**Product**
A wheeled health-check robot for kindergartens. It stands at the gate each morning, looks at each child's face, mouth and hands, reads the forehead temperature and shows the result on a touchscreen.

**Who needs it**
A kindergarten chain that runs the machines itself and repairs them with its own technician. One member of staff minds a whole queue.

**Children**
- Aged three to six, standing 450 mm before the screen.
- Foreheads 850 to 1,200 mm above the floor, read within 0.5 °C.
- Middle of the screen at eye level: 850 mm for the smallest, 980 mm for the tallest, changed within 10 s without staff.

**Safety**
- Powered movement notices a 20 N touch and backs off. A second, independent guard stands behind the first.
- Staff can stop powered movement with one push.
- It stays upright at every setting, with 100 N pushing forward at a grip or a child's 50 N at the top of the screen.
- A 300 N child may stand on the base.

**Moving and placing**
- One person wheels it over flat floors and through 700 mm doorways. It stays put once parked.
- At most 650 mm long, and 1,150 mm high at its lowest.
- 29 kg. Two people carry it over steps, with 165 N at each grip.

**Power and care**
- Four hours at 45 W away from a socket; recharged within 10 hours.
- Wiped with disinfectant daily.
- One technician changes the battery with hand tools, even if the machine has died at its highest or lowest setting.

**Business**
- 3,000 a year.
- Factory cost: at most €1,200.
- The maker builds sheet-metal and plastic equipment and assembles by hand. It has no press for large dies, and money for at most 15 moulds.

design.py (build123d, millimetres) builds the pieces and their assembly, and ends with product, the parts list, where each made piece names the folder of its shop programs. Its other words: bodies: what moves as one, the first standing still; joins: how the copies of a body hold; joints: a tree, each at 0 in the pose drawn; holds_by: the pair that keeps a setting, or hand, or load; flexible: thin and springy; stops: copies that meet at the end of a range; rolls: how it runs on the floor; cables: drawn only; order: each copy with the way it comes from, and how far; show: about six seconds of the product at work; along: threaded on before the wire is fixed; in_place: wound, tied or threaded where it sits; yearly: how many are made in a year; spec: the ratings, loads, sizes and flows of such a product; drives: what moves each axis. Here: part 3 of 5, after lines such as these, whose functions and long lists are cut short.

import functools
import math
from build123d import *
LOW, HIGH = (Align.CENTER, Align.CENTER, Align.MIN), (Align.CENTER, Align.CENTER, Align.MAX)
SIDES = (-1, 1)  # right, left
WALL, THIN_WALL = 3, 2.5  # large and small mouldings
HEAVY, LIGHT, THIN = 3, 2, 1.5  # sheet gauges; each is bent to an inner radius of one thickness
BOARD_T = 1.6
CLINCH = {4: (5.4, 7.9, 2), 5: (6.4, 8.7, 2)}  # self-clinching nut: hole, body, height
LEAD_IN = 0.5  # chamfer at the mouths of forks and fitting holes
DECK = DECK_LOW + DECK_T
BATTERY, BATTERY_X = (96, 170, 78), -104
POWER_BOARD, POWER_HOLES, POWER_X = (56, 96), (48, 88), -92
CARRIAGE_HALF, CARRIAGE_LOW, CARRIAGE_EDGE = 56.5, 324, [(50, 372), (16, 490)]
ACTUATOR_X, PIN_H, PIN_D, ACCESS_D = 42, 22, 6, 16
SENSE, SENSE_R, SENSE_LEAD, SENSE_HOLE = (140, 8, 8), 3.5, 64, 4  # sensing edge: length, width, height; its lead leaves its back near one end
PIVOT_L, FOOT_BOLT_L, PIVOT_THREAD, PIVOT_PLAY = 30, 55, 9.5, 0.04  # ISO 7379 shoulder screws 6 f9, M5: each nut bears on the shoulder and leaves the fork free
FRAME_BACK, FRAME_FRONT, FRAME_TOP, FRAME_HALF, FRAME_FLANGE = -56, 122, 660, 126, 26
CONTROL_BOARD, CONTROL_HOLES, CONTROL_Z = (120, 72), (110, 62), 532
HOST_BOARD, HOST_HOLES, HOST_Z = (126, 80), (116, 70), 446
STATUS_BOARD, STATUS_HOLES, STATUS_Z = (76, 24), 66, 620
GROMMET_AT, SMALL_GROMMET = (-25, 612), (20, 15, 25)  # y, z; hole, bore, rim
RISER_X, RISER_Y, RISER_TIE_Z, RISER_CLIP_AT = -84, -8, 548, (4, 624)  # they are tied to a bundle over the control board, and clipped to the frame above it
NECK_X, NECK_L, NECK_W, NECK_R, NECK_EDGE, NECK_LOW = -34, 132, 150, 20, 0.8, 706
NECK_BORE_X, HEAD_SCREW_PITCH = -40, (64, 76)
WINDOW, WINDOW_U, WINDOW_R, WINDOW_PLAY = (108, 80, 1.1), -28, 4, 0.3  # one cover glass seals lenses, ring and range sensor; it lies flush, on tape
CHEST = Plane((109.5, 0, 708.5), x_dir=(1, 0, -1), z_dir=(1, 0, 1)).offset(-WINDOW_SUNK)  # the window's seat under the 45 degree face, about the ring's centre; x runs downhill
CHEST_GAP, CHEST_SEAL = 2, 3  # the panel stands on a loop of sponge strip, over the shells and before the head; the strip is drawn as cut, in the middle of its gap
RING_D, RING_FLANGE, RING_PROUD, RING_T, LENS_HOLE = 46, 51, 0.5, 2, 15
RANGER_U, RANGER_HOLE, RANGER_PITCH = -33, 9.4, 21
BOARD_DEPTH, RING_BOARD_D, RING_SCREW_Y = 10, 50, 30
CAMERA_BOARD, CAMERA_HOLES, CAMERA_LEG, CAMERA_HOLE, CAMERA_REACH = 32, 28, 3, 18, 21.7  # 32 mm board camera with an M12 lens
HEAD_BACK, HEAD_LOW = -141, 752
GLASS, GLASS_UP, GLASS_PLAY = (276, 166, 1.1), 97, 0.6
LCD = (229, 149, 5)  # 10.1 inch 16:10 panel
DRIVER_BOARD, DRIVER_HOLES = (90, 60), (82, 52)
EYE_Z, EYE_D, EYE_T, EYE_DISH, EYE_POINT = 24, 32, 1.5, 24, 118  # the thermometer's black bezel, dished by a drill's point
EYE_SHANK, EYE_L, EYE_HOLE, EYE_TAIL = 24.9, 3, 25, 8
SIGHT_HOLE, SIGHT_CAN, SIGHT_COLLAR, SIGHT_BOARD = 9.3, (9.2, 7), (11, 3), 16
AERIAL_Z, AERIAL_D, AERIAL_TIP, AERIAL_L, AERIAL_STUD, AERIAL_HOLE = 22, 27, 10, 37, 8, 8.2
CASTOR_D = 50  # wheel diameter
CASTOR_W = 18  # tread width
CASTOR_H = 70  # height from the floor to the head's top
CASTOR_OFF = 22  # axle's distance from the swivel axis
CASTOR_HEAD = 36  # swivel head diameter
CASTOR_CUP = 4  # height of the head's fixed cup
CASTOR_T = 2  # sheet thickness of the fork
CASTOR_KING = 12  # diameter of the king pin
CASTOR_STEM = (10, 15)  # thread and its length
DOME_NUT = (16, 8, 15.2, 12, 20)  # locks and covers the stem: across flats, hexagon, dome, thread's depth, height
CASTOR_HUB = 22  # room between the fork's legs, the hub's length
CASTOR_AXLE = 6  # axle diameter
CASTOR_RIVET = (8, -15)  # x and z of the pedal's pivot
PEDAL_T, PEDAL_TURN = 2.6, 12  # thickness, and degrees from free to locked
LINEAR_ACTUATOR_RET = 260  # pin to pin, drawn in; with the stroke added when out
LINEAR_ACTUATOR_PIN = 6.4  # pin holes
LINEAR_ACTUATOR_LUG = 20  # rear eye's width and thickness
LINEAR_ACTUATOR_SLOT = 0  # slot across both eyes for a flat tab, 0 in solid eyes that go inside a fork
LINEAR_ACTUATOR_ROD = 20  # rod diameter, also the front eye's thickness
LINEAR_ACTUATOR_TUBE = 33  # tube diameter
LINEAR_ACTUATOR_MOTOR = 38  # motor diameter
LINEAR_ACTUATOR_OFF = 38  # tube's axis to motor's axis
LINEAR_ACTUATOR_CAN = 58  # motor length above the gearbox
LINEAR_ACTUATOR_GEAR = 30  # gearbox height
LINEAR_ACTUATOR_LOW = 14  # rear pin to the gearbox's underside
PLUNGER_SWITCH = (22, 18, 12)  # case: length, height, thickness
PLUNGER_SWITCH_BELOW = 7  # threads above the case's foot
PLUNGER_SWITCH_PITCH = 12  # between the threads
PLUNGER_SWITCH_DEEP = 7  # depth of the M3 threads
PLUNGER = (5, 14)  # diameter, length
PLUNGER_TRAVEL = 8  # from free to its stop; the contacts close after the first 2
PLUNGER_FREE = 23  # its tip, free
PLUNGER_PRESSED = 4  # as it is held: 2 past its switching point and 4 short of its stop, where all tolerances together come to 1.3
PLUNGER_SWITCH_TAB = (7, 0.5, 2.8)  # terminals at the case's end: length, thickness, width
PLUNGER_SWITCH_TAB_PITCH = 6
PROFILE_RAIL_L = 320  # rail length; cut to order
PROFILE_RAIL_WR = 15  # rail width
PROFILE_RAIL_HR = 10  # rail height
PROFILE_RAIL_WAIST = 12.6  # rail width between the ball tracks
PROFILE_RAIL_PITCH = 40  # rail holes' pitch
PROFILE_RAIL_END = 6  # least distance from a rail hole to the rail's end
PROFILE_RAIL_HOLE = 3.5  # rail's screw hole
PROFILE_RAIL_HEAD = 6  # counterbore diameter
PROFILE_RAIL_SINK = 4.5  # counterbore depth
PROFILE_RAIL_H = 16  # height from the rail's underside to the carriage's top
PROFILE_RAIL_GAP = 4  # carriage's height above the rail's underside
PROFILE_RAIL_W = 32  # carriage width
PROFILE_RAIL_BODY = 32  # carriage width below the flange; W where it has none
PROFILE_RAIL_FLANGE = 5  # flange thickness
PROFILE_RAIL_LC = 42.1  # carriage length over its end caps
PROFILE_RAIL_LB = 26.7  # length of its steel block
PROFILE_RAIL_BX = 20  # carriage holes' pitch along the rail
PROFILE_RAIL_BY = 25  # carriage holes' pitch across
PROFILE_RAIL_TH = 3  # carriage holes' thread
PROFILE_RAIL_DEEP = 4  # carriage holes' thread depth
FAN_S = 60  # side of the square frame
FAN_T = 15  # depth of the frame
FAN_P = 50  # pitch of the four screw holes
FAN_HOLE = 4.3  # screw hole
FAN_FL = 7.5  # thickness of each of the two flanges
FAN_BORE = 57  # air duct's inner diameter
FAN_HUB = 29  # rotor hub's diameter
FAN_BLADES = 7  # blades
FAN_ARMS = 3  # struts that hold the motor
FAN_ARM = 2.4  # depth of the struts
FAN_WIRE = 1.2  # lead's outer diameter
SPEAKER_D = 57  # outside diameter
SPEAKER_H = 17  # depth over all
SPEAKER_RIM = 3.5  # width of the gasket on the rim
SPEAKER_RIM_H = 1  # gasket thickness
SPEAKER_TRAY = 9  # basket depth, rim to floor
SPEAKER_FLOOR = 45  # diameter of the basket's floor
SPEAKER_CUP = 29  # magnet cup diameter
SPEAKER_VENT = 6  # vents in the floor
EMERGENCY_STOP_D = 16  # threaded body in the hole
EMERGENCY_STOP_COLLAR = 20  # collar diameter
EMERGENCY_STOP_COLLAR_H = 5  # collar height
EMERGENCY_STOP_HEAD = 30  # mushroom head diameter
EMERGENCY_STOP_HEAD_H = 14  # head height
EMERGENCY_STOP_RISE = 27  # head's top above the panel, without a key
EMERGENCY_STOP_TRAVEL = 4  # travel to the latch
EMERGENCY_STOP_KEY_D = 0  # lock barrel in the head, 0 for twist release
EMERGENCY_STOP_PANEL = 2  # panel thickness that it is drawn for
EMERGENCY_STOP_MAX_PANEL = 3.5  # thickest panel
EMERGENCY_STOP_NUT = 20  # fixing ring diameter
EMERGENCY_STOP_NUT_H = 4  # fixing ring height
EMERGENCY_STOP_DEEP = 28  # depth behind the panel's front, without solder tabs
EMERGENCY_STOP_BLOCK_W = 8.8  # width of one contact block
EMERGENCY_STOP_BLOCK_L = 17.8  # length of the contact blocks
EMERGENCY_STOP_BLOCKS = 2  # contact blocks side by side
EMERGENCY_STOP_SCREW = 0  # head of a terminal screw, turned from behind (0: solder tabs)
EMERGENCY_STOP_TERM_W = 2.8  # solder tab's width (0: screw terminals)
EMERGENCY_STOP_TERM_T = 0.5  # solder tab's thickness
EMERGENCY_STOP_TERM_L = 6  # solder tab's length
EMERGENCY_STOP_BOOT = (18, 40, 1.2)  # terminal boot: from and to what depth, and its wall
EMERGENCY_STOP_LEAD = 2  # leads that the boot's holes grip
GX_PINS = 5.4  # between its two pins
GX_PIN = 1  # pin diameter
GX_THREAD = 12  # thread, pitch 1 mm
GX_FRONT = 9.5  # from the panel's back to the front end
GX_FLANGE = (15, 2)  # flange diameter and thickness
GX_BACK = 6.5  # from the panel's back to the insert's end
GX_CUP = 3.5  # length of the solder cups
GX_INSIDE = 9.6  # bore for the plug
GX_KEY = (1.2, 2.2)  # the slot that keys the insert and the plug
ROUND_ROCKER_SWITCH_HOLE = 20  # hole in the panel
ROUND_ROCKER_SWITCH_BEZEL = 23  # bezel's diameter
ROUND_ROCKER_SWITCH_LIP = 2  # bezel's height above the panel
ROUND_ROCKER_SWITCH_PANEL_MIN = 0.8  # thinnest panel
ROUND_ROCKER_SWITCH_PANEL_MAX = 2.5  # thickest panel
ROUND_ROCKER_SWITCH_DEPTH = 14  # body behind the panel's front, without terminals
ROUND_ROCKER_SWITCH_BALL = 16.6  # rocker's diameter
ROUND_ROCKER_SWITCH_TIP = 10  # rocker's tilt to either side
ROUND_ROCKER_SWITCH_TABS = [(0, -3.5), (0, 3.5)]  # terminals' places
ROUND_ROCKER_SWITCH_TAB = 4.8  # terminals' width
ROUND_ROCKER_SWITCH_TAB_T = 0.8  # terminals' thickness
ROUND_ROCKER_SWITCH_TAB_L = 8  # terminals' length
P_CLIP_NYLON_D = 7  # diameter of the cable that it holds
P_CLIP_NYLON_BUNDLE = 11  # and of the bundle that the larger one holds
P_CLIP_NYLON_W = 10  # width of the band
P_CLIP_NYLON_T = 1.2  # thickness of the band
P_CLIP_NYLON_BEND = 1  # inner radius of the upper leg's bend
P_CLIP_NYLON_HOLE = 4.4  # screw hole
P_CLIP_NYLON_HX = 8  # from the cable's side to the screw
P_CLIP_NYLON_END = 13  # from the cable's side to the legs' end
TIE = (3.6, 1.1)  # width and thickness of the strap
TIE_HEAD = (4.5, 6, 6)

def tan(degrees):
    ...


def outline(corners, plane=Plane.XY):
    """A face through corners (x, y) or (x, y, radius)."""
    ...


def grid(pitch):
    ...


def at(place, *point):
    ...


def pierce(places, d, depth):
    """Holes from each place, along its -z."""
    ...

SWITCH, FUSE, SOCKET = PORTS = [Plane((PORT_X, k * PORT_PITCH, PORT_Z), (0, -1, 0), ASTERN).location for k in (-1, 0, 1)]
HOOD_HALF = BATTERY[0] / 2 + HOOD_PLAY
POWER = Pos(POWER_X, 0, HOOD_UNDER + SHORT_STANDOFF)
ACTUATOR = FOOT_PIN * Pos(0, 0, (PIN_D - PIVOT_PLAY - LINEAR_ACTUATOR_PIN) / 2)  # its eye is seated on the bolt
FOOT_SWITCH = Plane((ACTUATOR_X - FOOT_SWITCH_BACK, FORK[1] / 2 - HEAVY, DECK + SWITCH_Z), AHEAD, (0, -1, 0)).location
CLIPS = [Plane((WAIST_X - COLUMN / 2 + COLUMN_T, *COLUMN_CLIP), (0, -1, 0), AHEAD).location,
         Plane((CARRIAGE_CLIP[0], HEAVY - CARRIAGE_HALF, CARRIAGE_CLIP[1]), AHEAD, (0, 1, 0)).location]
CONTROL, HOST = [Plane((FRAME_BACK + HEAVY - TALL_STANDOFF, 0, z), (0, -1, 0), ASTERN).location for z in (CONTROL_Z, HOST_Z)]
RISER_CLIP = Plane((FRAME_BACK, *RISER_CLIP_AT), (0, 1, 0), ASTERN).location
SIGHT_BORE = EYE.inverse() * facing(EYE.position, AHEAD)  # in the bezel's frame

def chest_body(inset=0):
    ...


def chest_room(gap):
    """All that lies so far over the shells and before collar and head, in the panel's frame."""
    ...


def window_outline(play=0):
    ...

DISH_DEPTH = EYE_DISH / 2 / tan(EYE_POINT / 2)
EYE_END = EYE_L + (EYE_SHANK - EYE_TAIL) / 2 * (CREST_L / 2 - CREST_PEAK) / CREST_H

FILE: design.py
def make_sensor_bezel():
    section = [(0, -EYE_END), (EYE_TAIL / 2, -EYE_END), (EYE_SHANK / 2, -EYE_L), (EYE_SHANK / 2, 0), (EYE_D / 2, 0), (EYE_D / 2, EYE_T - LEAD_IN),
               (EYE_D / 2 - LEAD_IN, EYE_T), (EYE_DISH / 2, EYE_T), (0, EYE_T - DISH_DEPTH)]
    with BuildPart() as bezel:
        revolve(outline(section, Plane.XZ), Axis.Z)
        pierce([SIGHT_BORE], SIGHT_HOLE, EYE_DISH)  # a mandrel holds this level while the bezel's glue sets
    return bezel.part


# ================================================================ made pieces: circuit boards
BOARD_R, BOARD_HOLE, RING_EAR = 2, 3.2, 12
SOCKET_PEG, SOCKET_PEG_BACK = 3, 5.4  # hole for the peg of a Molex Micro-Fit 3.0 socket, and its way in from the edge


def bare_board(size, holes):
    with BuildPart() as board:
        with BuildSketch():
            RectangleRounded(*size, BOARD_R)
            with Locations(*holes):
                Circle(BOARD_HOLE / 2, mode=Mode.SUBTRACT)
        extrude(amount=BOARD_T)
    return board.part


def make_power_board():
    with BuildPart() as board:
        add(bare_board(POWER_BOARD, grid(POWER_HOLES)))
        with Locations(*[Pos(x, y) * Rot(0, 0, way) * Pos(-SOCKET_PEG_BACK, 0) for x, y, way, _ in (POWER_SOCKETS["motor"], POWER_SOCKETS["charger"])]):
            Hole(SOCKET_PEG / 2)
    return board.part


def make_control_board():
    return bare_board(CONTROL_BOARD, grid(CONTROL_HOLES))


def make_status_board():
    return bare_board(STATUS_BOARD, [(s * STATUS_HOLES / 2, 0) for s in SIDES])


def make_ring_board():
    with BuildPart() as board:
        with BuildSketch():
            Circle(RING_BOARD_D / 2)
            SlotCenterToCenter(2 * RING_SCREW_Y, RING_EAR, rotation=90)
            fillet([v for v in vertices() if abs(math.hypot(v.X, v.Y) - RING_BOARD_D / 2) < 0.01 and abs(v.Y) > 1], BOARD_R)
            Circle(LENS_HOLE / 2, mode=Mode.SUBTRACT)
            with GridLocations(0, 2 * RING_SCREW_Y, 1, 2):
                Circle(BOARD_HOLE / 2, mode=Mode.SUBTRACT)
        extrude(amount=BOARD_T)
    return board.part


# ================================================================ bought units
AXLE = Pos(CASTOR_OFF, 0, CASTOR_D / 2 - CASTOR_H) * Rot(90, 0, 0)
RIVET = Pos(CASTOR_RIVET[0], 0, CASTOR_RIVET[1]) * Rot(90, 0, 0)


def make_castor_head():
    with BuildPart() as head:
        Cylinder(CASTOR_HEAD / 2, CASTOR_CUP, align=HIGH)
        fillet(head.edges().sort_by(Axis.Z)[-1], CASTOR_CUP / 2)
        Cylinder(CASTOR_KING / 2, CASTOR_CUP + CASTOR_T + 2.4, align=HIGH)
        with Locations((0, 0, -CASTOR_CUP - CASTOR_T - 0.4)):
            Cylinder(CASTOR_KING / 2 + 2.5, 2, align=HIGH)  # the king pin's riveted end, under the fork
        Cylinder(CASTOR_STEM[0] / 2, CASTOR_STEM[1], align=LOW)
        chamfer(head.edges().sort_by(Axis.Z)[-1], 1)
    return head.part


def make_castor_fork():
    top, across = -CASTOR_CUP - 0.2, CASTOR_HUB + 2 * CASTOR_T
    with BuildPart() as fork:
        with BuildSketch(Plane.XY.offset(top)):
            Circle(CASTOR_HEAD / 2)
            Rectangle(CASTOR_HEAD * 0.7, across)
            Circle(CASTOR_KING / 2 + 0.1, mode=Mode.SUBTRACT)
        extrude(amount=-CASTOR_T)
        with BuildSketch(*[Plane.XZ.offset(s * (CASTOR_HUB + CASTOR_T) / 2) for s in SIDES]):  # the legs trail back to the axle
            with Locations((0, top - CASTOR_T / 2)):
                Rectangle(CASTOR_HEAD * 0.7, CASTOR_T)
            with Locations((CASTOR_OFF, AXLE.position.Z)):
                Circle(CASTOR_AXLE * 1.3)
            make_hull()
        extrude(amount=CASTOR_T / 2, both=True)
        with Locations(AXLE):
            Cylinder(CASTOR_AXLE * 0.85, across + CASTOR_AXLE * 0.8)  # axle heads
            Cylinder(CASTOR_AXLE * 0.85, CASTOR_HUB, mode=Mode.SUBTRACT)
            Cylinder(CASTOR_AXLE / 2, CASTOR_HUB)
        with Locations(RIVET):
            Cylinder(2.5, across + 2)
    return fork.part


def make_castor_wheel():
    with BuildPart() as wheel:
        with Locations(AXLE):
            Cylinder(CASTOR_D / 2, CASTOR_W)
            fillet(wheel.edges().filter_by(GeomType.CIRCLE), CASTOR_W * 0.2)
            Cylinder(CASTOR_D * 0.37, CASTOR_W, mode=Mode.SUBTRACT)
            Cylinder(CASTOR_D * 0.37, CASTOR_W * 0.5)  # the wheel's web, set in from the tread
            Cylinder(CASTOR_AXLE * 1.15, CASTOR_HUB - 0.4)
            Cylinder(CASTOR_AXLE / 2 + 0.1, CASTOR_HUB, mode=Mode.SUBTRACT)
    return wheel.part


def make_brake_pedal(path):
    with BuildPart() as pedal:
        with BuildSketch(Plane.XZ):
            for start, end in zip(path, path[1:]):
                SlotCenterPoint((Vector(start) + Vector(end)) / 2, end, PEDAL_T)
            with Locations(CASTOR_RIVET):
                Circle(4)
                Circle(2.6, mode=Mode.SUBTRACT)
        extrude(amount=CASTOR_HUB / 2 - 0.2, both=True)
    return pedal.part

def make_plunger_switch_case():
    (length, height, thick), (d, plunger_l) = PLUNGER_SWITCH, PLUNGER
    with BuildPart() as case:
        with Locations((0, height / 2 - PLUNGER_SWITCH_BELOW)):
            Box(length, height, thick, align=LOW)
        chamfer(case.edges().filter_by(Axis.Z), 0.5)
        with GridLocations(PLUNGER_SWITCH_PITCH, 0, 2, 1):
            Cylinder(1.5, PLUNGER_SWITCH_DEEP, align=LOW, mode=Mode.SUBTRACT)  # M3
        with Locations(Pos(0, PLUNGER_FREE - PLUNGER_TRAVEL - plunger_l, thick / 2) * Rot(-90, 0, 0)):
            Cylinder(d / 2 + 0.05, height, align=LOW, mode=Mode.SUBTRACT)  # the plunger's guide
        with Locations(*[(-(length + PLUNGER_SWITCH_TAB[0]) / 2, s * PLUNGER_SWITCH_TAB_PITCH / 2, thick / 2) for s in SIDES]):
            Box(*PLUNGER_SWITCH_TAB)
    return case.part


def make_plunger_switch_plunger():
    d, length = PLUNGER
    with BuildPart() as plunger:
        with Locations(Pos(0, PLUNGER_FREE - PLUNGER_PRESSED, PLUNGER_SWITCH[2] / 2) * Rot(-90, 0, 0)):
            Cylinder(d / 2, length, align=HIGH)
        fillet(plunger.edges().sort_by(Axis.Y)[-1], 0.4 * d)
    return plunger.part


def make_sensing_edge():
    """z = 0 is its self-adhesive back."""
    length, width, height = SENSE
    with BuildPart() as edge:
        extrude(outline([(-width / 2, 0), (width / 2, 0), (width / 2, height, SENSE_R), (-width / 2, height, SENSE_R)], Plane.YZ), length / 2, both=True)
    return edge.part


def make_linear_actuator_housing():
    low = LINEAR_ACTUATOR_LOW
    top = LINEAR_ACTUATOR_RET - LINEAR_ACTUATOR_ROD / 2 - LINEAR_ACTUATOR_PIN / 2 - 4
    with BuildPart() as housing:
        with BuildSketch(Plane.XY.offset(low)):
            with Locations((-LINEAR_ACTUATOR_OFF / 2, 0)):
                SlotCenterToCenter(LINEAR_ACTUATOR_OFF, LINEAR_ACTUATOR_MOTOR + 6)
        extrude(amount=LINEAR_ACTUATOR_GEAR)
        fillet(housing.edges().group_by(Axis.Z)[0] + housing.edges().group_by(Axis.Z)[-1], 2.5)
        with BuildSketch(Plane.XY.offset(low + LINEAR_ACTUATOR_GEAR * 0.6)):
            with Locations((-LINEAR_ACTUATOR_OFF / 2, 0)):
                SlotCenterToCenter(LINEAR_ACTUATOR_OFF, LINEAR_ACTUATOR_MOTOR + 7)
                SlotCenterToCenter(LINEAR_ACTUATOR_OFF, LINEAR_ACTUATOR_MOTOR + 5, mode=Mode.SUBTRACT)
        extrude(amount=0.6, mode=Mode.SUBTRACT)  # gearbox joint
        with Locations((0, 0, low / 2 + 1)):
            Box(LINEAR_ACTUATOR_LUG, LINEAR_ACTUATOR_LUG, low + 2)
        with Locations(Location((0, 0, 0), (90, 0, 0))):
            Cylinder(LINEAR_ACTUATOR_LUG / 2, LINEAR_ACTUATOR_LUG)
            Cylinder(LINEAR_ACTUATOR_PIN / 2, 2 * LINEAR_ACTUATOR_LUG, mode=Mode.SUBTRACT)
        if LINEAR_ACTUATOR_SLOT:
            with Locations((0, 0, -2)):
                Box(2 * LINEAR_ACTUATOR_LUG, LINEAR_ACTUATOR_SLOT, LINEAR_ACTUATOR_LUG, mode=Mode.SUBTRACT)
        with Locations((-LINEAR_ACTUATOR_OFF * 0.9, 0, low - 5)):
            Cylinder(5, 12)  # cable gland
            Cylinder(2.5, 30)  # cable, cut short
        with Locations((0, 0, (low + LINEAR_ACTUATOR_GEAR + top) / 2)):
            Cylinder(LINEAR_ACTUATOR_TUBE / 2, top - low - LINEAR_ACTUATOR_GEAR)
        with Locations((0, 0, top - 7)):
            Cylinder(LINEAR_ACTUATOR_TUBE / 2 + 1.5, 14)  # end cap with the wiper
        with Locations((0, 0, low + LINEAR_ACTUATOR_GEAR - 2)):
            Cylinder(LINEAR_ACTUATOR_ROD / 2 + 0.15, LINEAR_ACTUATOR_RET, align=(Align.CENTER, Align.CENTER, Align.MIN), mode=Mode.SUBTRACT)
    return housing.part


def make_linear_actuator_motor():
    with BuildPart() as motor:
        with Locations((-LINEAR_ACTUATOR_OFF, 0, LINEAR_ACTUATOR_LOW + LINEAR_ACTUATOR_GEAR)):
            Cylinder(LINEAR_ACTUATOR_MOTOR / 2 - 2, LINEAR_ACTUATOR_CAN, align=(Align.CENTER, Align.CENTER, Align.MIN))
            fillet(motor.edges().group_by(Axis.Z)[-1], 3)
    return motor.part


def make_linear_actuator_rod():
    with BuildPart() as rod:
        with Locations((0, 0, LINEAR_ACTUATOR_RET + LINEAR_ACTUATOR_ROD / 2)):
            Cylinder(LINEAR_ACTUATOR_ROD / 2, LINEAR_ACTUATOR_RET + LINEAR_ACTUATOR_ROD / 2 - LINEAR_ACTUATOR_LOW - LINEAR_ACTUATOR_GEAR, align=(Align.CENTER, Align.CENTER, Align.MAX))
        chamfer(rod.edges().group_by(Axis.Z)[-1], 2)
        with Locations(Location((0, 0, LINEAR_ACTUATOR_RET), (90, 0, 0))):
            Cylinder(LINEAR_ACTUATOR_PIN / 2, 2 * LINEAR_ACTUATOR_ROD, mode=Mode.SUBTRACT)
        if LINEAR_ACTUATOR_SLOT:
            with Locations((0, 0, LINEAR_ACTUATOR_RET + 2)):
                Box(2 * LINEAR_ACTUATOR_ROD, LINEAR_ACTUATOR_SLOT, LINEAR_ACTUATOR_ROD, mode=Mode.SUBTRACT)
    return rod.part


def profile_rail_helper(length, play):  # the rail's section, grown by the play, drawn along x
    w, n, h = PROFILE_RAIL_WR / 2 + play, PROFILE_RAIL_WAIST / 2 + play, PROFILE_RAIL_HR
    with BuildPart() as bar:
        with BuildSketch(Plane.YZ):
            with BuildLine():
                Polyline((0, -play), (w, -play), (w, h * 0.45), (n, h * 0.58), (n, h * 0.68), (w, h * 0.8), (w, h * 0.95 + play), (w - h * 0.05, h + play), (0, h + play), close=True)
            make_face()
            mirror(about=Plane.YZ)
        extrude(amount=length / 2, both=True)
    return bar.part


def make_profile_rail_rail():
    count = int((PROFILE_RAIL_L - 2 * PROFILE_RAIL_END) // PROFILE_RAIL_PITCH) + 1
    with BuildPart() as rail:
        add(profile_rail_helper(PROFILE_RAIL_L, 0))
        with Locations((0, 0, PROFILE_RAIL_HR)):
            with GridLocations(PROFILE_RAIL_PITCH, 1, count, 1):
                CounterBoreHole(PROFILE_RAIL_HOLE / 2, PROFILE_RAIL_HEAD / 2, PROFILE_RAIL_SINK)
    return rail.part


def make_profile_rail_carriage():
    with BuildPart() as carriage:
        with Locations((0, 0, PROFILE_RAIL_H)):
            Box(PROFILE_RAIL_LB, PROFILE_RAIL_BODY, PROFILE_RAIL_H - PROFILE_RAIL_GAP, align=(Align.CENTER, Align.CENTER, Align.MAX))
            Box(PROFILE_RAIL_LB, PROFILE_RAIL_W, PROFILE_RAIL_FLANGE, align=(Align.CENTER, Align.CENTER, Align.MAX))
        chamfer(carriage.edges().filter_by(Axis.X).group_by(Axis.Z)[-1], PROFILE_RAIL_H * 0.02)
        with Locations((0, 0, PROFILE_RAIL_GAP)):  # the plastic end caps, a little smaller than the block
            Box(PROFILE_RAIL_LC, PROFILE_RAIL_BODY * 0.97, (PROFILE_RAIL_H - PROFILE_RAIL_GAP) * 0.95, align=(Align.CENTER, Align.CENTER, Align.MIN))
        with Locations((PROFILE_RAIL_LC / 2 - PROFILE_RAIL_H * 0.04, 0, PROFILE_RAIL_GAP), (PROFILE_RAIL_H * 0.04 - PROFILE_RAIL_LC / 2, 0, PROFILE_RAIL_GAP)):  # the line between cap and end seal
            Box(0.3, PROFILE_RAIL_W, PROFILE_RAIL_H, align=(Align.CENTER, Align.CENTER, Align.MIN), mode=Mode.SUBTRACT)
            Box(0.3, PROFILE_RAIL_BODY * 0.94, (PROFILE_RAIL_H - PROFILE_RAIL_GAP) * 0.92, align=(Align.CENTER, Align.CENTER, Align.MIN))
        add(profile_rail_helper(PROFILE_RAIL_LC, 0.15), mode=Mode.SUBTRACT)
        with Locations((0, 0, PROFILE_RAIL_H - PROFILE_RAIL_DEEP / 2)):
            with GridLocations(PROFILE_RAIL_BX, PROFILE_RAIL_BY, 2, 2):
                Cylinder(PROFILE_RAIL_TH / 2, PROFILE_RAIL_DEEP, mode=Mode.SUBTRACT)
    return carriage.part


def make_fan_frame():
    with BuildPart() as frame:
        with BuildSketch(Plane.XY, Plane.XY.offset(FAN_T - FAN_FL)):
            RectangleRounded(FAN_S, FAN_S, (FAN_S - FAN_P) * 0.42)
        extrude(amount=FAN_FL)
        with Locations((0, 0, FAN_T / 2)):
            Cylinder(FAN_S / 2 - 0.2, FAN_T)
            Cylinder(FAN_BORE / 2, FAN_T, mode=Mode.SUBTRACT)
        with Locations((0, 0, FAN_ARM / 2)):
            Cylinder(FAN_HUB / 2, FAN_ARM)  # motor's base, with the circuit board inside
        reach = (FAN_BORE + 1 - FAN_HUB) / 2 + 1
        for k in range(FAN_ARMS):
            with Locations(Location((0, 0, 0), (0, 0, 360 / FAN_ARMS * k - 90)) * Location((FAN_HUB / 2 - 1 + reach / 2, 0, FAN_ARM / 2))):
                Box(reach, 2 * FAN_WIRE + 1.4, FAN_ARM)
        with Locations(*[(x, y, FAN_T / 2) for x in (-FAN_P / 2, FAN_P / 2) for y in (-FAN_P / 2, FAN_P / 2)]):
            Cylinder(FAN_HOLE / 2, FAN_T, mode=Mode.SUBTRACT)
        with Locations((0, -FAN_HUB / 2 + 1 - FAN_S / 2, FAN_WIRE / 2)):
            Box(2 * FAN_WIRE + 0.1, FAN_S, FAN_WIRE + 0.1, mode=Mode.SUBTRACT)  # the leads' channel, out through the flange
    return frame.part


def make_fan_rotor():
    low, high = FAN_ARM + 0.4, FAN_T - 0.5
    tall, tip = high - low - 0.8, FAN_BORE / 2 - 0.012 * FAN_S - 0.1
    with BuildPart() as blade:
        for r, lean in ((FAN_HUB / 2 - 0.6, 48), (tip + 2, 28)):
            c, s = math.cos(math.radians(lean)), math.sin(math.radians(lean))
            half = tall / s / 2 * 0.94
            with BuildSketch(Plane((r, 0, (low + high) / 2), (0, c, s), (1, 0, 0))):
                with BuildLine():
                    ThreePointArc((-half, 0), (0, half * 0.14 + 0.5 + FAN_S / 150), (half, 0))
                    ThreePointArc((half, 0), (0, half * 0.14), (-half, 0))
                make_face()
        loft()
        with Locations((0, 0, (low + high) / 2)):
            Cylinder(tip, high - low, mode=Mode.INTERSECT)
    with BuildPart() as rotor:
        with Locations((0, 0, (low + high) / 2)):
            Cylinder(FAN_HUB / 2, high - low)
        fillet(rotor.edges().group_by(Axis.Z)[-1], FAN_HUB * 0.04)
        for k in range(FAN_BLADES):
            add(blade.part.rotate(Axis.Z, 360 / FAN_BLADES * k))
    return rotor.part


def make_fan_leads():
    start, end = -FAN_HUB / 2 + 0.9, -FAN_S / 2 - 12  # the first 12 mm of about 300
    with BuildPart() as leads:
        with Locations(*[Location((x, (start + end) / 2, FAN_WIRE / 2), (90, 0, 0)) for x in (-FAN_WIRE / 2, FAN_WIRE / 2)]):
            Cylinder(FAN_WIRE / 2 - 0.02, start - end)
    return leads.part


def make_speaker_basket():
    a, b, g = SPEAKER_D / 2 - SPEAKER_RIM - 0.8, SPEAKER_FLOOR / 2, -SPEAKER_RIM_H
    with BuildPart() as basket:
        with BuildSketch(Plane.XZ):  # 0.5 mm sheet, pressed to a tray with a flat rim
            with BuildLine():
                Polyline((0, -SPEAKER_TRAY), (b, -SPEAKER_TRAY), (a, g), (SPEAKER_D / 2, g), (SPEAKER_D / 2, g - 0.5), (a + 0.5, g - 0.5), (b + 0.4, -SPEAKER_TRAY - 0.5), (0, -SPEAKER_TRAY - 0.5), close=True)
            make_face()
        revolve(axis=Axis.Z)
        with PolarLocations((SPEAKER_CUP + SPEAKER_FLOOR) / 4, 6):
            Cylinder(SPEAKER_VENT / 2, 100, mode=Mode.SUBTRACT)
        with Locations((0, 0, -SPEAKER_H)):
            Cylinder(SPEAKER_CUP / 2, SPEAKER_H - SPEAKER_TRAY, align=(Align.CENTER, Align.CENTER, Align.MIN))  # the magnet in its cup
        fillet(basket.edges().group_by(Axis.Z)[0], 0.5)
    return basket.part


def make_speaker_cone():
    a, g, c = SPEAKER_D / 2 - SPEAKER_RIM, -SPEAKER_RIM_H, SPEAKER_CUP * 0.36
    roll, low = 0.07 * SPEAKER_D, -SPEAKER_TRAY + 0.6
    with BuildPart() as cone:
        with BuildSketch(Plane.XZ):  # rim, roll, cone and dome: one curve drawn twice, 0.25 mm apart
            with BuildLine():
                for up in (0, 0.25):
                    Line((a - 0.02, g + up), (a - 0.8, g + up))
                    ThreePointArc((a - 0.8, g + up), (a - 0.8 - roll / 2, g + up + 0.1 * roll), (a - 0.8 - roll, g + up))
                    Line((a - 0.8 - roll, g + up), (c, low + up))
                    ThreePointArc((c, low + up), (c / 2, low + up + 0.19 * c), (0, low + up + 0.25 * c))
                Line((a - 0.02, g), (a - 0.02, g + 0.25))
                Line((0, low + 0.25 * c), (0, low + 0.25 * c + 0.25))
            make_face()
        revolve(axis=Axis.Z)
    return cone.part


def make_speaker_gasket():
    with BuildPart() as gasket:
        Cylinder(SPEAKER_D / 2, SPEAKER_RIM_H, align=(Align.CENTER, Align.CENTER, Align.MAX))
        Cylinder(SPEAKER_D / 2 - SPEAKER_RIM, SPEAKER_RIM_H, align=(Align.CENTER, Align.CENTER, Align.MAX), mode=Mode.SUBTRACT)
    return gasket.part


def make_speaker_terminals():
    wide = (SPEAKER_FLOOR - SPEAKER_CUP) / 2 - 0.6
    with BuildPart() as terminals:
        with Locations((0, -(SPEAKER_FLOOR + SPEAKER_CUP) / 4, -SPEAKER_TRAY - 0.5)):
            Box(SPEAKER_CUP * 0.38, wide, 0.6, align=(Align.CENTER, Align.CENTER, Align.MAX))
        with Locations((-SPEAKER_CUP * 0.1, -(SPEAKER_FLOOR + SPEAKER_CUP) / 4, -SPEAKER_TRAY - 1.1), (SPEAKER_CUP * 0.1, -(SPEAKER_FLOOR + SPEAKER_CUP) / 4, -SPEAKER_TRAY - 1.1)):
            Cylinder(min(wide, SPEAKER_CUP * 0.2) * 0.4, 0.2, align=(Align.CENTER, Align.CENTER, Align.MAX))  # solder
    return terminals.part


def make_emergency_stop_body():
    with BuildPart() as body:
        Cylinder(EMERGENCY_STOP_COLLAR / 2, EMERGENCY_STOP_COLLAR_H, align=(Align.CENTER, Align.CENTER, Align.MIN))
        fillet(body.edges().group_by(Axis.Z)[-1], 1.2)
        Cylinder(EMERGENCY_STOP_D / 2, EMERGENCY_STOP_MAX_PANEL + EMERGENCY_STOP_NUT_H + 2, rotation=(180, 0, 0), align=(Align.CENTER, Align.CENTER, Align.MIN))
        with Locations((0, 0, EMERGENCY_STOP_COLLAR_H)):
            Cylinder(0.41 * EMERGENCY_STOP_D + 0.15, 2 * EMERGENCY_STOP_TRAVEL + 2, mode=Mode.SUBTRACT)  # the head's stem slides here
    return body.part


def make_emergency_stop_head():
    with BuildPart() as head:
        with Locations((0, 0, EMERGENCY_STOP_RISE - EMERGENCY_STOP_HEAD_H / 2)):
            Cylinder(EMERGENCY_STOP_HEAD / 2, EMERGENCY_STOP_HEAD_H)
        fillet(head.edges().group_by(Axis.Z)[-1], 0.5 * EMERGENCY_STOP_HEAD_H)
        fillet(head.edges().group_by(Axis.Z)[0], 1.5)
        with Locations((0, 0, EMERGENCY_STOP_COLLAR_H - 0.8)):
            Cylinder(0.41 * EMERGENCY_STOP_D, EMERGENCY_STOP_RISE - EMERGENCY_STOP_COLLAR_H - 2, align=(Align.CENTER, Align.CENTER, Align.MIN))
        if EMERGENCY_STOP_KEY_D:
            with Locations((0, 0, EMERGENCY_STOP_RISE - 1)):
                Cylinder(EMERGENCY_STOP_KEY_D / 2, 5, align=(Align.CENTER, Align.CENTER, Align.MIN))
            with Locations((0, 0, EMERGENCY_STOP_RISE + 4)):
                Box(2, 0.55 * EMERGENCY_STOP_KEY_D, 6, mode=Mode.SUBTRACT)  # keyway
        else:
            with BuildSketch(Plane.XY.offset(EMERGENCY_STOP_RISE)):  # arrows that show the way to turn
                for a in (0, 120, 240):
                    SlotArc(CenterArc((0, 0), 0.19 * EMERGENCY_STOP_HEAD, a, 60), 0.035 * EMERGENCY_STOP_HEAD)
                    with Locations(Location((0.19 * EMERGENCY_STOP_HEAD * math.cos(math.radians(a)), 0.19 * EMERGENCY_STOP_HEAD * math.sin(math.radians(a)), 0), (0, 0, a + 30))):
                        RegularPolygon(0.07 * EMERGENCY_STOP_HEAD, 3)
            extrude(amount=-0.7, mode=Mode.SUBTRACT)
    return head.part


def make_emergency_stop_nut():
    with BuildPart() as nut:
        with Locations((0, 0, -EMERGENCY_STOP_PANEL - EMERGENCY_STOP_NUT_H / 2)):
            Cylinder(EMERGENCY_STOP_NUT / 2, EMERGENCY_STOP_NUT_H)
            with PolarLocations(EMERGENCY_STOP_NUT / 2, 12):
                Cylinder(0.05 * EMERGENCY_STOP_NUT, EMERGENCY_STOP_NUT_H, mode=Mode.SUBTRACT)
            Cylinder(EMERGENCY_STOP_D / 2, EMERGENCY_STOP_NUT_H, mode=Mode.SUBTRACT)
    return nut.part


def make_emergency_stop_contacts():
    top = -EMERGENCY_STOP_MAX_PANEL - EMERGENCY_STOP_NUT_H - 2
    with BuildPart() as contacts:
        with Locations((0, 0, top - 3)):
            Box(EMERGENCY_STOP_COLLAR, EMERGENCY_STOP_COLLAR, 6)  # coupling on the body's end
        fillet(contacts.edges().filter_by(Axis.Z), 2)
        with Locations((0, 0, (top - 6 - EMERGENCY_STOP_DEEP) / 2)):
            with GridLocations(EMERGENCY_STOP_BLOCK_W, 0, EMERGENCY_STOP_BLOCKS, 1):
                Box(EMERGENCY_STOP_BLOCK_W - 0.3, EMERGENCY_STOP_BLOCK_L, EMERGENCY_STOP_DEEP + top - 6)
        if EMERGENCY_STOP_SCREW:
            with GridLocations(EMERGENCY_STOP_BLOCK_W, EMERGENCY_STOP_BLOCK_L, EMERGENCY_STOP_BLOCKS, 2):
                with Locations((0, 0, 8 - EMERGENCY_STOP_DEEP)):
                    Box(4.5, 12, 4.5, mode=Mode.SUBTRACT)  # the wire goes in at the block's end
            with GridLocations(EMERGENCY_STOP_BLOCK_W, EMERGENCY_STOP_BLOCK_L - 10, EMERGENCY_STOP_BLOCKS, 2):
                with Locations((0, 0, -EMERGENCY_STOP_DEEP)):
                    Cylinder(EMERGENCY_STOP_SCREW / 2 + 0.5, 6, mode=Mode.SUBTRACT)
                with Locations((0, 0, 2.2 - EMERGENCY_STOP_DEEP)):
                    Cylinder(EMERGENCY_STOP_SCREW / 2, 2.4)  # terminal screw, sunk
                with Locations((0, 0, 1 - EMERGENCY_STOP_DEEP)):
                    Box(EMERGENCY_STOP_SCREW, 1, 1.6, mode=Mode.SUBTRACT)
        else:
            with Locations((0, 0, -EMERGENCY_STOP_DEEP - EMERGENCY_STOP_TERM_L / 2)):
                with GridLocations(EMERGENCY_STOP_BLOCK_W, EMERGENCY_STOP_BLOCK_L - 1.6 * EMERGENCY_STOP_TERM_W, EMERGENCY_STOP_BLOCKS, 2):
                    Box(EMERGENCY_STOP_TERM_W, EMERGENCY_STOP_TERM_T, EMERGENCY_STOP_TERM_L)
    return contacts.part


STOP_TABS = [(EMERGENCY_STOP_BLOCK_W / 2, s * (EMERGENCY_STOP_BLOCK_L / 2 - 0.8 * EMERGENCY_STOP_TERM_W)) for s in SIDES]  # the two that are wired


def make_emergency_stop_boot():
    (start, end, wall), length, width = EMERGENCY_STOP_BOOT, EMERGENCY_STOP_BLOCKS * EMERGENCY_STOP_BLOCK_W - 0.3, EMERGENCY_STOP_BLOCK_L
    with BuildPart() as boot:
        with Locations((0, 0, -start)):
            Box(length + 2 * wall, width + 2 * wall, end - start, align=HIGH)
            fillet(boot.edges().filter_by(Axis.Z) + boot.edges().group_by(Axis.Z)[0], wall)
            Box(length, width, end - start - wall, align=HIGH, mode=Mode.SUBTRACT)
        pierce([Pos(x, y, wall - end) for x, y in STOP_TABS], EMERGENCY_STOP_LEAD + 0.2, wall)
    return boot.part


def make_gx_shell():
    with BuildPart() as shell:
        Cylinder(GX_THREAD / 2, GX_BACK, align=HIGH)
        Cylinder(GX_FLANGE[0] / 2, GX_FLANGE[1], align=HIGH)
        Cylinder(GX_THREAD / 2, GX_FRONT, align=LOW)
        chamfer(shell.faces().sort_by(Axis.Z)[-1].edges(), 0.4)
        Hole(GX_INSIDE / 2)
        with Locations((GX_INSIDE / 2, 0, -GX_BACK)):
            Box(*GX_KEY, GX_BACK + GX_FRONT, align=LOW, mode=Mode.SUBTRACT)
    return shell.part


def make_gx_contacts():
    with BuildPart() as contacts:
        with Locations((0, 0, -GX_BACK)):
            Cylinder(GX_INSIDE / 2, GX_BACK + 1, align=LOW)  # insert
        with Locations((GX_INSIDE / 2, 0, -GX_BACK)):
            Box(*GX_KEY, GX_BACK + 1, align=LOW)
        with Locations(*[(0, s * GX_PINS / 2, -GX_BACK - GX_CUP) for s in SIDES]):
            Cylinder(GX_PIN / 2, GX_CUP + GX_BACK + GX_FRONT - 2, align=LOW)
    return contacts.part


def make_round_rocker_switch_body():
    r, down = ROUND_ROCKER_SWITCH_HOLE / 2 - 0.15, (Align.CENTER, Align.CENTER, Align.MAX)
    with BuildPart() as body:
        Cylinder(ROUND_ROCKER_SWITCH_BEZEL / 2, ROUND_ROCKER_SWITCH_LIP, align=(Align.CENTER, Align.CENTER, Align.MIN))
        fillet(body.edges().group_by(Axis.Z)[-1], ROUND_ROCKER_SWITCH_LIP / 2)
        Cylinder(r, ROUND_ROCKER_SWITCH_DEPTH, align=down)
        with BuildSketch(Plane.XZ):
            for s in (-1, 1):
                with BuildLine():
                    Polyline((s * (r - 1), -ROUND_ROCKER_SWITCH_PANEL_MIN), (s * (r + 0.15), -ROUND_ROCKER_SWITCH_PANEL_MIN), (s * (r + 0.9), -ROUND_ROCKER_SWITCH_PANEL_MAX - 0.4), (s * (r - 0.2), -ROUND_ROCKER_SWITCH_DEPTH + 1), (s * (r - 1), -ROUND_ROCKER_SWITCH_DEPTH + 1), close=True)
                make_face()
        extrude(amount=2.5, both=True)  # sprung wings: their slope grips the hole's back edge at any panel thickness
        Sphere(ROUND_ROCKER_SWITCH_BALL / 2 + 0.2, mode=Mode.SUBTRACT)  # the seat that the rocker tips in
        with Locations(*[(x, y, 0.5 - ROUND_ROCKER_SWITCH_DEPTH) for x, y in ROUND_ROCKER_SWITCH_TABS]):
            Box(ROUND_ROCKER_SWITCH_TAB, ROUND_ROCKER_SWITCH_TAB_T, ROUND_ROCKER_SWITCH_TAB_L + 0.5, align=down)
        with Locations(*[Location((x, y, 3 - ROUND_ROCKER_SWITCH_DEPTH - ROUND_ROCKER_SWITCH_TAB_L), (90, 0, 0)) for x, y in ROUND_ROCKER_SWITCH_TABS]):
            Cylinder(ROUND_ROCKER_SWITCH_TAB / 6, 2, mode=Mode.SUBTRACT)
    return body.part


def make_round_rocker_switch_rocker():
    r, up = ROUND_ROCKER_SWITCH_BALL / 2, ROUND_ROCKER_SWITCH_LIP - 0.2
    with BuildPart() as rocker:
        with Locations(Location((0, 0, 0), (ROUND_ROCKER_SWITCH_TIP, 0, 0))):
            Sphere(r)  # a ball cut to a rocker, so that it tips in its seat without a gap
            with Locations((0, 0, -r / 2)):
                Box(2 * r, 2 * r, r, align=(Align.CENTER, Align.CENTER, Align.MAX), mode=Mode.SUBTRACT)
            for side, align in ((1, Align.MIN), (-1, Align.MAX)):
                with Locations(Location((0, 0, up), (side * ROUND_ROCKER_SWITCH_TIP, 0, 0))):
                    Box(3 * r, 3 * r, 2 * r, align=(Align.CENTER, align, Align.MIN), mode=Mode.SUBTRACT)
            with Locations(Location((0, 0, up), (ROUND_ROCKER_SWITCH_TIP, 0, 0))):
                with Locations((0, r / 2, 0)):
                    Box(r / 12, r / 3, 0.4, mode=Mode.SUBTRACT)  # I
            with Locations(Location((0, 0, up), (-ROUND_ROCKER_SWITCH_TIP, 0, 0))):
                with Locations((0, -r / 2, 0)):
                    Torus(r / 6, r / 24, mode=Mode.SUBTRACT)  # O
    return rocker.part


def make_p_clip_nylon_band(d):
    end = d / 2 + P_CLIP_NYLON_END
    r, b = d / 2 + P_CLIP_NYLON_T / 2, P_CLIP_NYLON_BEND + P_CLIP_NYLON_T / 2  # to the middle of the band: the loop, the upper leg's bend
    zl, zu = r + P_CLIP_NYLON_T / 2, 1.5 * P_CLIP_NYLON_T + 0.2
    fall = math.asin((zl - zu - b) / (r + b))
    xb = (r + b) * math.cos(fall)
    deg = math.degrees(fall)
    with BuildPart() as band:
        with BuildLine(Plane.XZ) as path:
            Line((end, P_CLIP_NYLON_T / 2), (0, P_CLIP_NYLON_T / 2))
            CenterArc((0, zl), r, -90, -270 - deg)
            CenterArc((xb, zu + b), b, 180 - deg, 90 + deg)
            Line((xb, zu), (end, zu))
        with BuildSketch(Plane(origin=(end, 0, P_CLIP_NYLON_T / 2), x_dir=(0, 1, 0), z_dir=(-1, 0, 0))):
            Rectangle(P_CLIP_NYLON_W, P_CLIP_NYLON_T)
        sweep(path=path.line)
        with Locations((d / 2 + P_CLIP_NYLON_HX, 0)):
            Cylinder(P_CLIP_NYLON_HOLE / 2, 10, mode=Mode.SUBTRACT)
        fillet(band.edges().filter_by(Axis.Z).group_by(Axis.X)[-1], 0.4 * P_CLIP_NYLON_W)  # the legs' rounded ends
    return band.part


def make_cable_tie():
    width, thick = TIE
    with BuildPart() as tie:
        Cylinder(P_CLIP_NYLON_BUNDLE / 2 + thick, width)
        with Locations((-(P_CLIP_NYLON_BUNDLE + TIE_HEAD[0]) / 2, 0)):
            Box(*TIE_HEAD)
        Hole(P_CLIP_NYLON_BUNDLE / 2)
    return tie.part


BATTERY_OUTLET = (-28, BATTERY[1] / 2, 48)


def make_battery():
    with BuildPart() as pack:
        Box(*BATTERY, align=LOW)
        fillet(pack.edges(), 4)
        with Locations(BATTERY_OUTLET):
            Box(20, 4, 10)  # its two leads leave here
    return pack.part


def make_fuse_holder():
    with BuildPart() as holder:
        Cylinder(7.5, 3, align=LOW)  # collar
        Cylinder(6, 10, align=LOW)  # screw cap
        fillet(holder.edges().group_by(Axis.Z)[-1], 1)
        Cylinder(6, 10, align=HIGH)  # M12 x 1
        Cylinder(5, 22, align=HIGH)
        with GridLocations(0, 6, 1, 2):
            Box(4.8, 0.5, 28, align=HIGH)  # tabs
    return holder.part


def make_nut(d, across, height):
    with BuildPart() as nut:
        with BuildSketch():
            RegularPolygon(across / 2, 6, major_radius=False)
            Circle(d / 2, mode=Mode.SUBTRACT)
        extrude(amount=height)
    return nut.part


def make_dome_nut():
    across, hexagon, dome, depth, height = DOME_NUT
    with BuildPart() as nut:
        add(make_nut(CASTOR_STEM[0], across, hexagon))
        Cylinder(dome / 2, height, align=LOW)
        fillet(nut.edges().sort_by(Axis.Z)[-1], dome / 2 - 0.3)
        Cylinder(CASTOR_STEM[0] / 2, depth, align=LOW, mode=Mode.SUBTRACT)
    return nut.part


def sockets(rows, sideways=False):
    """Sockets on a board, open at the top or toward its nearer long edge: x, y, length, width, height."""
    for x, y, length, width, height in rows:
        with Locations((x, y, BOARD_T + height / 2)):
            Box(length, width, height)
            with Locations((0, math.copysign(2, y), 0) if sideways else (0, 0, 2)):
                Box(length - 1.6, width - 1.6, height - 1.6, mode=Mode.SUBTRACT)


HOST_SOCKET_H = 7
HOST_SOCKETS = {"power": (-44, -16), "display": (-36, 33), "hand camera": (-20, 33), "face camera": (20, 33), "left speaker": (-10, 33), "right speaker": (10, 33),
                "microphones": (0, 33), "aerial": (30, 33)}
DRIVER_SOCKETS = [(0, -26, 22, 8, 7), (0, 27, 34, 6, 3)]  # from the host, to the panel
LCD_SOCKET, CAMERA_SOCKET = (0, 20, -LCD[2] - 2), (9, 0, -CAMERA_LEG - BOARD_T - 4)


def make_host():
    plate = bare_board(HOST_BOARD, grid(HOST_HOLES))
    with BuildPart() as host:
        add(plate)
        sockets([(*at, 16 if name in ("power", "display") else 9, 6, HOST_SOCKET_H) for name, at in HOST_SOCKETS.items()])
        sockets([(16, -31, 16, 14, 13), (38, -31, 14, 14, 13)])  # Ethernet and USB, for service
        with Locations((0, 0, BOARD_T)):  # heat sink on the processor
            Box(50, 40, 4, align=LOW)
            with GridLocations(4.8, 0, 11, 1):
                Box(1.6, 40, 14, align=LOW)
        with Locations((-42, 2, BOARD_T), (42, 2, BOARD_T)):  # memory and radio
            Box(16, 22, 2, align=LOW)
    return host.part


def make_display_driver():
    plate = bare_board(DRIVER_BOARD, grid(DRIVER_HOLES))
    with BuildPart() as driver:
        add(plate)
        sockets(DRIVER_SOCKETS, sideways=True)
        with Locations((0, 0, BOARD_T)):
            Box(18, 18, 1.6, align=LOW)
    return driver.part


def make_touch_glass():
    with BuildPart() as glass:
        with BuildSketch():
            RectangleRounded(*GLASS[:2], 2)
        extrude(amount=GLASS[2])
    return glass.part


def make_chest_window():
    with BuildPart() as glass:
        extrude(window_outline(), WINDOW[2])
    return glass.part


def make_chest_seal():
    """One length of strip, stuck round the panel's rim and butt-jointed."""
    with BuildPart() as seal:
        add(chest_body())
        add(chest_body(THIN_WALL), mode=Mode.SUBTRACT)
        add(chest_room((CHEST_GAP - CHEST_SEAL) / 2), mode=Mode.INTERSECT)
        add(chest_room((CHEST_GAP + CHEST_SEAL) / 2), mode=Mode.SUBTRACT)
    return seal.part


def make_lcd():
    with BuildPart() as lcd:
        Box(*LCD, align=HIGH)
        with Locations(LCD_SOCKET):
            Box(34, 6, 2, align=LOW)  # socket of the flat cable
    return lcd.part


def make_camera():
    """z = 0 is the face of the plate that it is screwed under."""
    with BuildPart() as camera:
        with Locations((0, 0, -CAMERA_LEG)):
            Box(CAMERA_BOARD, CAMERA_BOARD, BOARD_T, align=HIGH)
            Cylinder(8, 11, align=LOW)  # lens holder
            Cylinder(7, CAMERA_REACH + CAMERA_LEG, align=LOW)  # lens
            with GridLocations(CAMERA_HOLES, CAMERA_HOLES, 2, 2):
                Cylinder(1.9, CAMERA_LEG, align=LOW)
                Cylinder(1.1, 4 * CAMERA_LEG, mode=Mode.SUBTRACT)
        with Locations((0, 0, CAMERA_REACH)):
            Cone(3, 5.5, 1.5, align=HIGH, mode=Mode.SUBTRACT)
        with Locations(CAMERA_SOCKET):
            Box(4, 10, 4, align=LOW)  # USB socket
    return camera.part


def make_range_sensor():
    with BuildPart() as sensor:
        Box(12, RANGER_PITCH + 8, BOARD_T, align=HIGH)
        with GridLocations(0, RANGER_PITCH, 1, 2):
            Hole(BOARD_HOLE / 2)
        Cylinder(4.5, BOARD_DEPTH, align=LOW)  # hood, whose rim shows as a small ring
        with Locations((0, 0, BOARD_DEPTH)):
            Cylinder(3, 2, align=HIGH, mode=Mode.SUBTRACT)
        with Locations((0, 0, -BOARD_T)):
            Box(4, 8, 4, align=HIGH)  # socket
    return sensor.part


def make_thermometer():
    with BuildPart() as sensor:
        Cylinder(SIGHT_BOARD / 2, BOARD_T, align=HIGH)
        Cylinder(SIGHT_COLLAR[0] / 2, SIGHT_COLLAR[1], align=LOW)
        Cylinder(SIGHT_CAN[0] / 2, SIGHT_COLLAR[1] + SIGHT_CAN[1], align=LOW)  # TO-39 can with its lens
        with Locations((0, -4, -BOARD_T)):
            Box(7, 4, 3, align=HIGH)  # socket, open downward
    return sensor.part


def make_aerial():
    with BuildPart() as aerial:
        revolve(outline([(0, 0), (AERIAL_D / 2, 0), (AERIAL_D / 2 - 2, AERIAL_L * 0.45, 40), (AERIAL_TIP / 2, AERIAL_L, 3), (0, AERIAL_L)], Plane.XZ), Axis.Z)
        Cylinder(AERIAL_STUD / 2, AERIAL_STUD, align=HIGH)
    return aerial.part


def make_disc(d, height, bore=0):
    with BuildPart() as disc:
        Cylinder(d / 2, height, align=LOW)
        if bore:
            Hole(bore / 2)
    return disc.part


def make_grommet(panel, hole, bore, rim):
    with BuildPart() as grommet:
        with Locations((0, 0, 1), (0, 0, -panel - 1)):
            Cylinder(rim / 2, 2)
        fillet(grommet.edges(), 0.8)
        Cylinder(hole / 2, panel, align=HIGH)
        Hole(bore / 2)
    return grommet.part


def make_clinch_nut(d):
    hole, body, height = CLINCH[d]
    with BuildPart() as nut:
        Cylinder(body / 2, height, align=LOW)
        Cylinder(hole / 2, 0.9, align=HIGH)
        Hole(d / 2)
    return nut.part


def make_lock_nut(d):
    across, hexagon, height = {4: (7, 3.2, 5), 5: (8, 4.7, 6.2)}[d]
    with BuildPart() as nut:
        add(make_nut(d, across, hexagon))
        Cylinder(across / 2 - 0.25, height, align=LOW)
        Hole(d / 2)
    return nut.part


def make_shoulder_screw(length):
    with BuildPart() as screw:
        Cylinder(5, 4.5, align=LOW)
        Cylinder((PIN_D - PIVOT_PLAY) / 2, length, align=HIGH)
        Cylinder(2.5, length + PIVOT_THREAD, align=HIGH)
        chamfer(screw.edges().group_by(Axis.Z)[0] + screw.edges().group_by(Axis.Z)[-1], 0.5)
        with BuildSketch(Plane.XY.offset(4.5)):
            RegularPolygon(1.5, 6, major_radius=False)
        extrude(amount=-2.5, mode=Mode.SUBTRACT)
    return screw.part


HEADS = {"ISO4762": {3: (5.5, 3), 5: (8.5, 5), 6: (10, 6)}, "ISO7380": {3: (5.7, 1.65), 4: (7.6, 2.2), 5: (9.5, 2.75), 6: (10.5, 3.3)},
         "ISO7045": {2: (4, 1.6), 3: (5.6, 2.4)}, "TAPPING": {2.9: (5.5, 2.4)}}  # across, high


@functools.cache
def make_screw(kind, d, length):
    across, high = HEADS[kind][d]
    crown = {"ISO4762": 0.1, "ISO7380": 0.8}.get(kind, 0.5) * high
    point = (0.1 * d, 0.8 * d) if kind == "TAPPING" else (0.39 * d, 0.11 * d)
    with BuildPart() as screw:
        revolve(outline([(0, -length), (point[0], -length), (d / 2, point[1] - length), (d / 2, 0), (across / 2, 0), (across / 2, high - crown), (across / 2 - crown, high), (0, high)], Plane.XZ), Axis.Z)
        with BuildSketch(Plane.XY.offset(high)):
            if kind in ("ISO4762", "ISO7380"):
                RegularPolygon(d * (0.4 if kind == "ISO4762" else 0.3), 6, major_radius=False)
            else:
                Rectangle(0.9 * d, 0.2 * d)
                Rectangle(0.2 * d, 0.9 * d)
        extrude(amount=-0.55 * high, mode=Mode.SUBTRACT)
    return screw.part


# ================================================================ leads
# Side-entry sockets of the maker's boards: x and y of the mouth's middle, the way that it faces in degrees, and its height over the board.
POWER_SOCKETS = {"column": (28, -20, 0, 5), "motor": (28, 15, 0, 2.2), "battery": (-8, 48, 90, 5), "charger": (8, 48, 90, 2.2), "switch": (-2, -48, -90, 5),
                 "signals": (28, -5.5, 0, 3), "foot": (28, 5, 0, 3), "height": (28, 29, 0, 3)}

CONTROL_SOCKETS = {"column": (25, 36, 90, 5), "signals": (10, 36, 90, 3), "status": (42, 36, 90, 1.5), "ring": (-28, 36, 90, 1.5), "range": (-3, 36, 90, 1.5), "thermometer": (-14, 36, 90, 1.5),
                   "fan": (-60, 5, 180, 3), "stop": (60, -5, 0, 5), "host": (-40, -36, -90, 5),
                   "right torso edge": (60, 13.5, 0, 3), "left torso edge": (-60, 13.5, 180, 3), "right sleeve edge": (60, 22, 0, 3), "left sleeve edge": (-60, 22, 180, 3)}
STATUS_SOCKET, RING_SOCKET = (0, 12, 90, -BOARD_T - 1.5), (-21, 7, 180, -BOARD_T - 1.5)
VOLTS = 12.8
LEAD_BEND, PLUGGED_IN = 3.5, 1.4  # radius in diameters; depth in socket heights
CHANNEL_X, SHELF_Z = -66, 670  # leads rise between frame and shell, and lie over the shelf
IN_BUNDLE = {"display": (-2.9, 0), "hand camera": (1.3, 3.4), "face camera": (1.3, -3.4), "range": (1, 0), "thermometer": (4, 0), "aerial": (-1.2, -4.3),
             "left speaker": (-2, 3.6), "right speaker": (-3, -3), "microphones": (3.2, 0)}  # x and y of each lead


def plug(board, socket, reach, aside=0):
    """A lead's end just inside a socket's mouth, and a point before it."""
    x, y, way, height = socket
    mouth = board * Pos(x, y, BOARD_T + height) * Rot(0, 0, way)
    return [at(mouth, -PLUGGED_IN * height, aside, 0), at(mouth, reach, aside, 0)]


def run(d, body, corners):
    """Points and directions along the corners, each rounded off."""
    points = [Vector(c) for c in corners]
    ways = [(b - a).normalized() for a, b in zip(points, points[1:])]
    through = [(points[0], ways[0])]
    for corner, before, after in zip(points[1:], ways, ways[1:]):
        back = LEAD_BEND * d * tan(before.get_angle(after) / 2)
        through += [(corner - before * back, before), (corner + after * back, after)]
    through.append((points[-1], ways[-1]))
    return [[body, list(p), list(w)] for (p, w), (q, _) in zip(through, [(Vector(), 0)] + through) if (p - q).length > 0.5]


def lead(d, colour, corners, body="torso"):
    return {"d": d, "finish": f"{colour} plastic", "through": run(d, body, corners)}


def base_leads():
    side, rear = BATTERY[1] / 2 + 18, BATTERY_X - HOOD_HALF - 3.5  # they pass round the battery's ends
    plus, minus = [Vector(BATTERY_X + x, 2, DECK) + Vector(BATTERY_OUTLET) for x in (-5, 5)]
    upper, lower = [at(FUSE, 0, y, -28) for y in (3, -3)]
    gland = at(ACTUATOR, -0.9 * LINEAR_ACTUATOR_OFF, 0, -6)
    motor = plug(POWER, POWER_SOCKETS["motor"], 20)
    height = plug(POWER, POWER_SOCKETS["height"], 20)
    leads = [lead(2.4, "red", [plus, (plus.X, side, plus.Z), (rear, side, plus.Z), (rear, 40, plus.Z), (rear, lower.Y, lower.Z), lower], "base"),
             lead(2.4, "black", [minus, (minus.X, side, minus.Z), *plug(POWER, POWER_SOCKETS["battery"], side - 54, 2)[::-1]], "base"),
             lead(2.4, "red", [upper, (rear, upper.Y, upper.Z), (rear, 40, plus.Z + 14), (rear, side, plus.Z + 14), *plug(POWER, POWER_SOCKETS["battery"], side - 48, -2)[::-1]], "base"),
             lead(3.5, "black", [*motor, (motor[1].X, motor[1].Y, DECK + 3.6), (gland.X, 0, DECK + 3.6), gland], "base"),
             lead(2.5, "grey", [*height, (height[1].X, height[1].Y, DECK + 6), (gland.X, 0, DECK + 6), gland], "base")]
    for k in SIDES:
        tab, foot = at(FOOT_SWITCH, -PLUNGER_SWITCH[0] / 2 - PLUNGER_SWITCH_TAB[0], k * PLUNGER_SWITCH_TAB_PITCH / 2, PLUNGER_SWITCH[2] / 2), plug(POWER, POWER_SOCKETS["foot"], 16, k)
        leads.append(lead(1.2, "yellow", [tab, tab - Vector(10, 0, 0), (foot[1].X, foot[1].Y, tab.Z), *foot[::-1]], "base"))
    for k, colour in zip(SIDES, ("black", "red")):
        tab, tag = at(SWITCH, 0, 3.5 * k, -22), at(SOCKET, 0, k * GX_PINS / 2, -THIN - GX_BACK - GX_CUP)
        leads += [lead(2.4, "red", [tab, (rear - 4, tab.Y, tab.Z), (rear - 4, -side, tab.Z), *plug(POWER, POWER_SOCKETS["switch"], side - 48, -4 * k)[::-1]], "base"),
                  lead(1.8, colour, [tag, (rear - 8, tag.Y, tag.Z), (rear - 8, side + 5, tag.Z), (POWER_X + POWER_SOCKETS["charger"][0] - 3 * k, side + 5, tag.Z), *plug(POWER, POWER_SOCKETS["charger"], side - 43, 3 * k)[::-1]], "base")]
    return leads


def column_leads():
    """Up the column's back wall, over and down through its clip, and in a hanging loop up to the carriage's clip. Its four signal cores leave the sheath at each end for a plug of their own."""
    d, loop = P_CLIP_NYLON_D, CARRIAGE_LOW - 24
    fixed, moving = [at(c, 0, 0, d / 2 + P_CLIP_NYLON_T) for c in CLIPS]
    start, y, top = plug(POWER, POWER_SOCKETS["column"], 0)[0], POWER_SOCKETS["column"][1], fixed.Z + 32
    end = plug(CONTROL, CONTROL_SOCKETS["column"], GROMMET_AT[1] - CONTROL_Z - CONTROL_BOARD[1] / 2)
    rising = run(d, "base", [start, (fixed.X, y, start.Z), (fixed.X, y, top), (fixed.X, fixed.Y, top), fixed - Vector(0, 0, 8)])
    hanging = run(d, "torso", [fixed, (fixed.X, fixed.Y, loop), (moving.X, moving.Y, loop), (moving.X, moving.Y, GROMMET_AT[1]), (-20, *GROMMET_AT), *end[::-1]])
    low = run(3, "base", [*plug(POWER, POWER_SOCKETS["signals"], 16), (fixed.X, y, start.Z + 40), (fixed.X, y, start.Z + 70)])
    high = run(3, "torso", [(FRAME_BACK + 12, *GROMMET_AT), (FRAME_BACK - 12, *GROMMET_AT), *plug(CONTROL, CONTROL_SOCKETS["signals"], 16)[::-1]])
    return [{"d": d, "finish": "grey plastic", "through": rising + hanging[1:]}, {"d": 3, "finish": "grey plastic", "through": low + rising[3:] + hanging[1:-3] + high}]


def through_clip(name, aside):
    """The two corners below and in the riser's clip."""
    x, y = IN_BUNDLE[name]
    held = at(RISER_CLIP, 0, 0, P_CLIP_NYLON_BUNDLE / 2 + P_CLIP_NYLON_T) + Vector(x, y + aside, 0)
    return [held - Vector(0, 0, 16), held]


def from_host(name, aside=0):
    """From a socket of the host into the bundle, and in it past the control board and through the clip."""
    mouth, (x, y) = at(HOST, HOST_SOCKETS[name][0] - aside, HOST_SOCKETS[name][1], BOARD_T + HOST_SOCKET_H), IN_BUNDLE[name]
    return [mouth, (RISER_X - 14, mouth.Y, mouth.Z), *[(RISER_X + x, RISER_Y + y + aside, RISER_TIE_Z + k) for k in (-18, 28)], *through_clip(name, aside)]


def from_control(name, aside=0):
    mouth, over = plug(CONTROL, CONTROL_SOCKETS[name], 14, aside)
    return [mouth, over, *(through_clip(name, aside) if name in IN_BUNDLE else [(CHANNEL_X + 4, over.Y, GROMMET_AT[1])])]


def through_neck(below, x, y):
    """On up through the neck's grommet, at x and y in its bore."""
    return [*below, (*tuple(below[-1])[:2], FRAME_TOP + 5), (NECK_BORE_X + x, y, NECK_LOW + 15), (NECK_BORE_X + x, y, HEAD_LOW + 30)]


def to_chest(below, y, way, back=-CHEST.z_dir):
    """On over the shelf to the way, which is in the chest panel's frame; back leads from its first point down to the shelf."""
    points = [at(CHEST.location, *p) for p in way]
    foot = points[0] + back * ((SHELF_Z - points[0].Z) / back.Z)
    return [*below, (*tuple(below[-1])[:2], SHELF_Z), (NECK_BORE_X + 10, y, SHELF_Z), foot, *points]
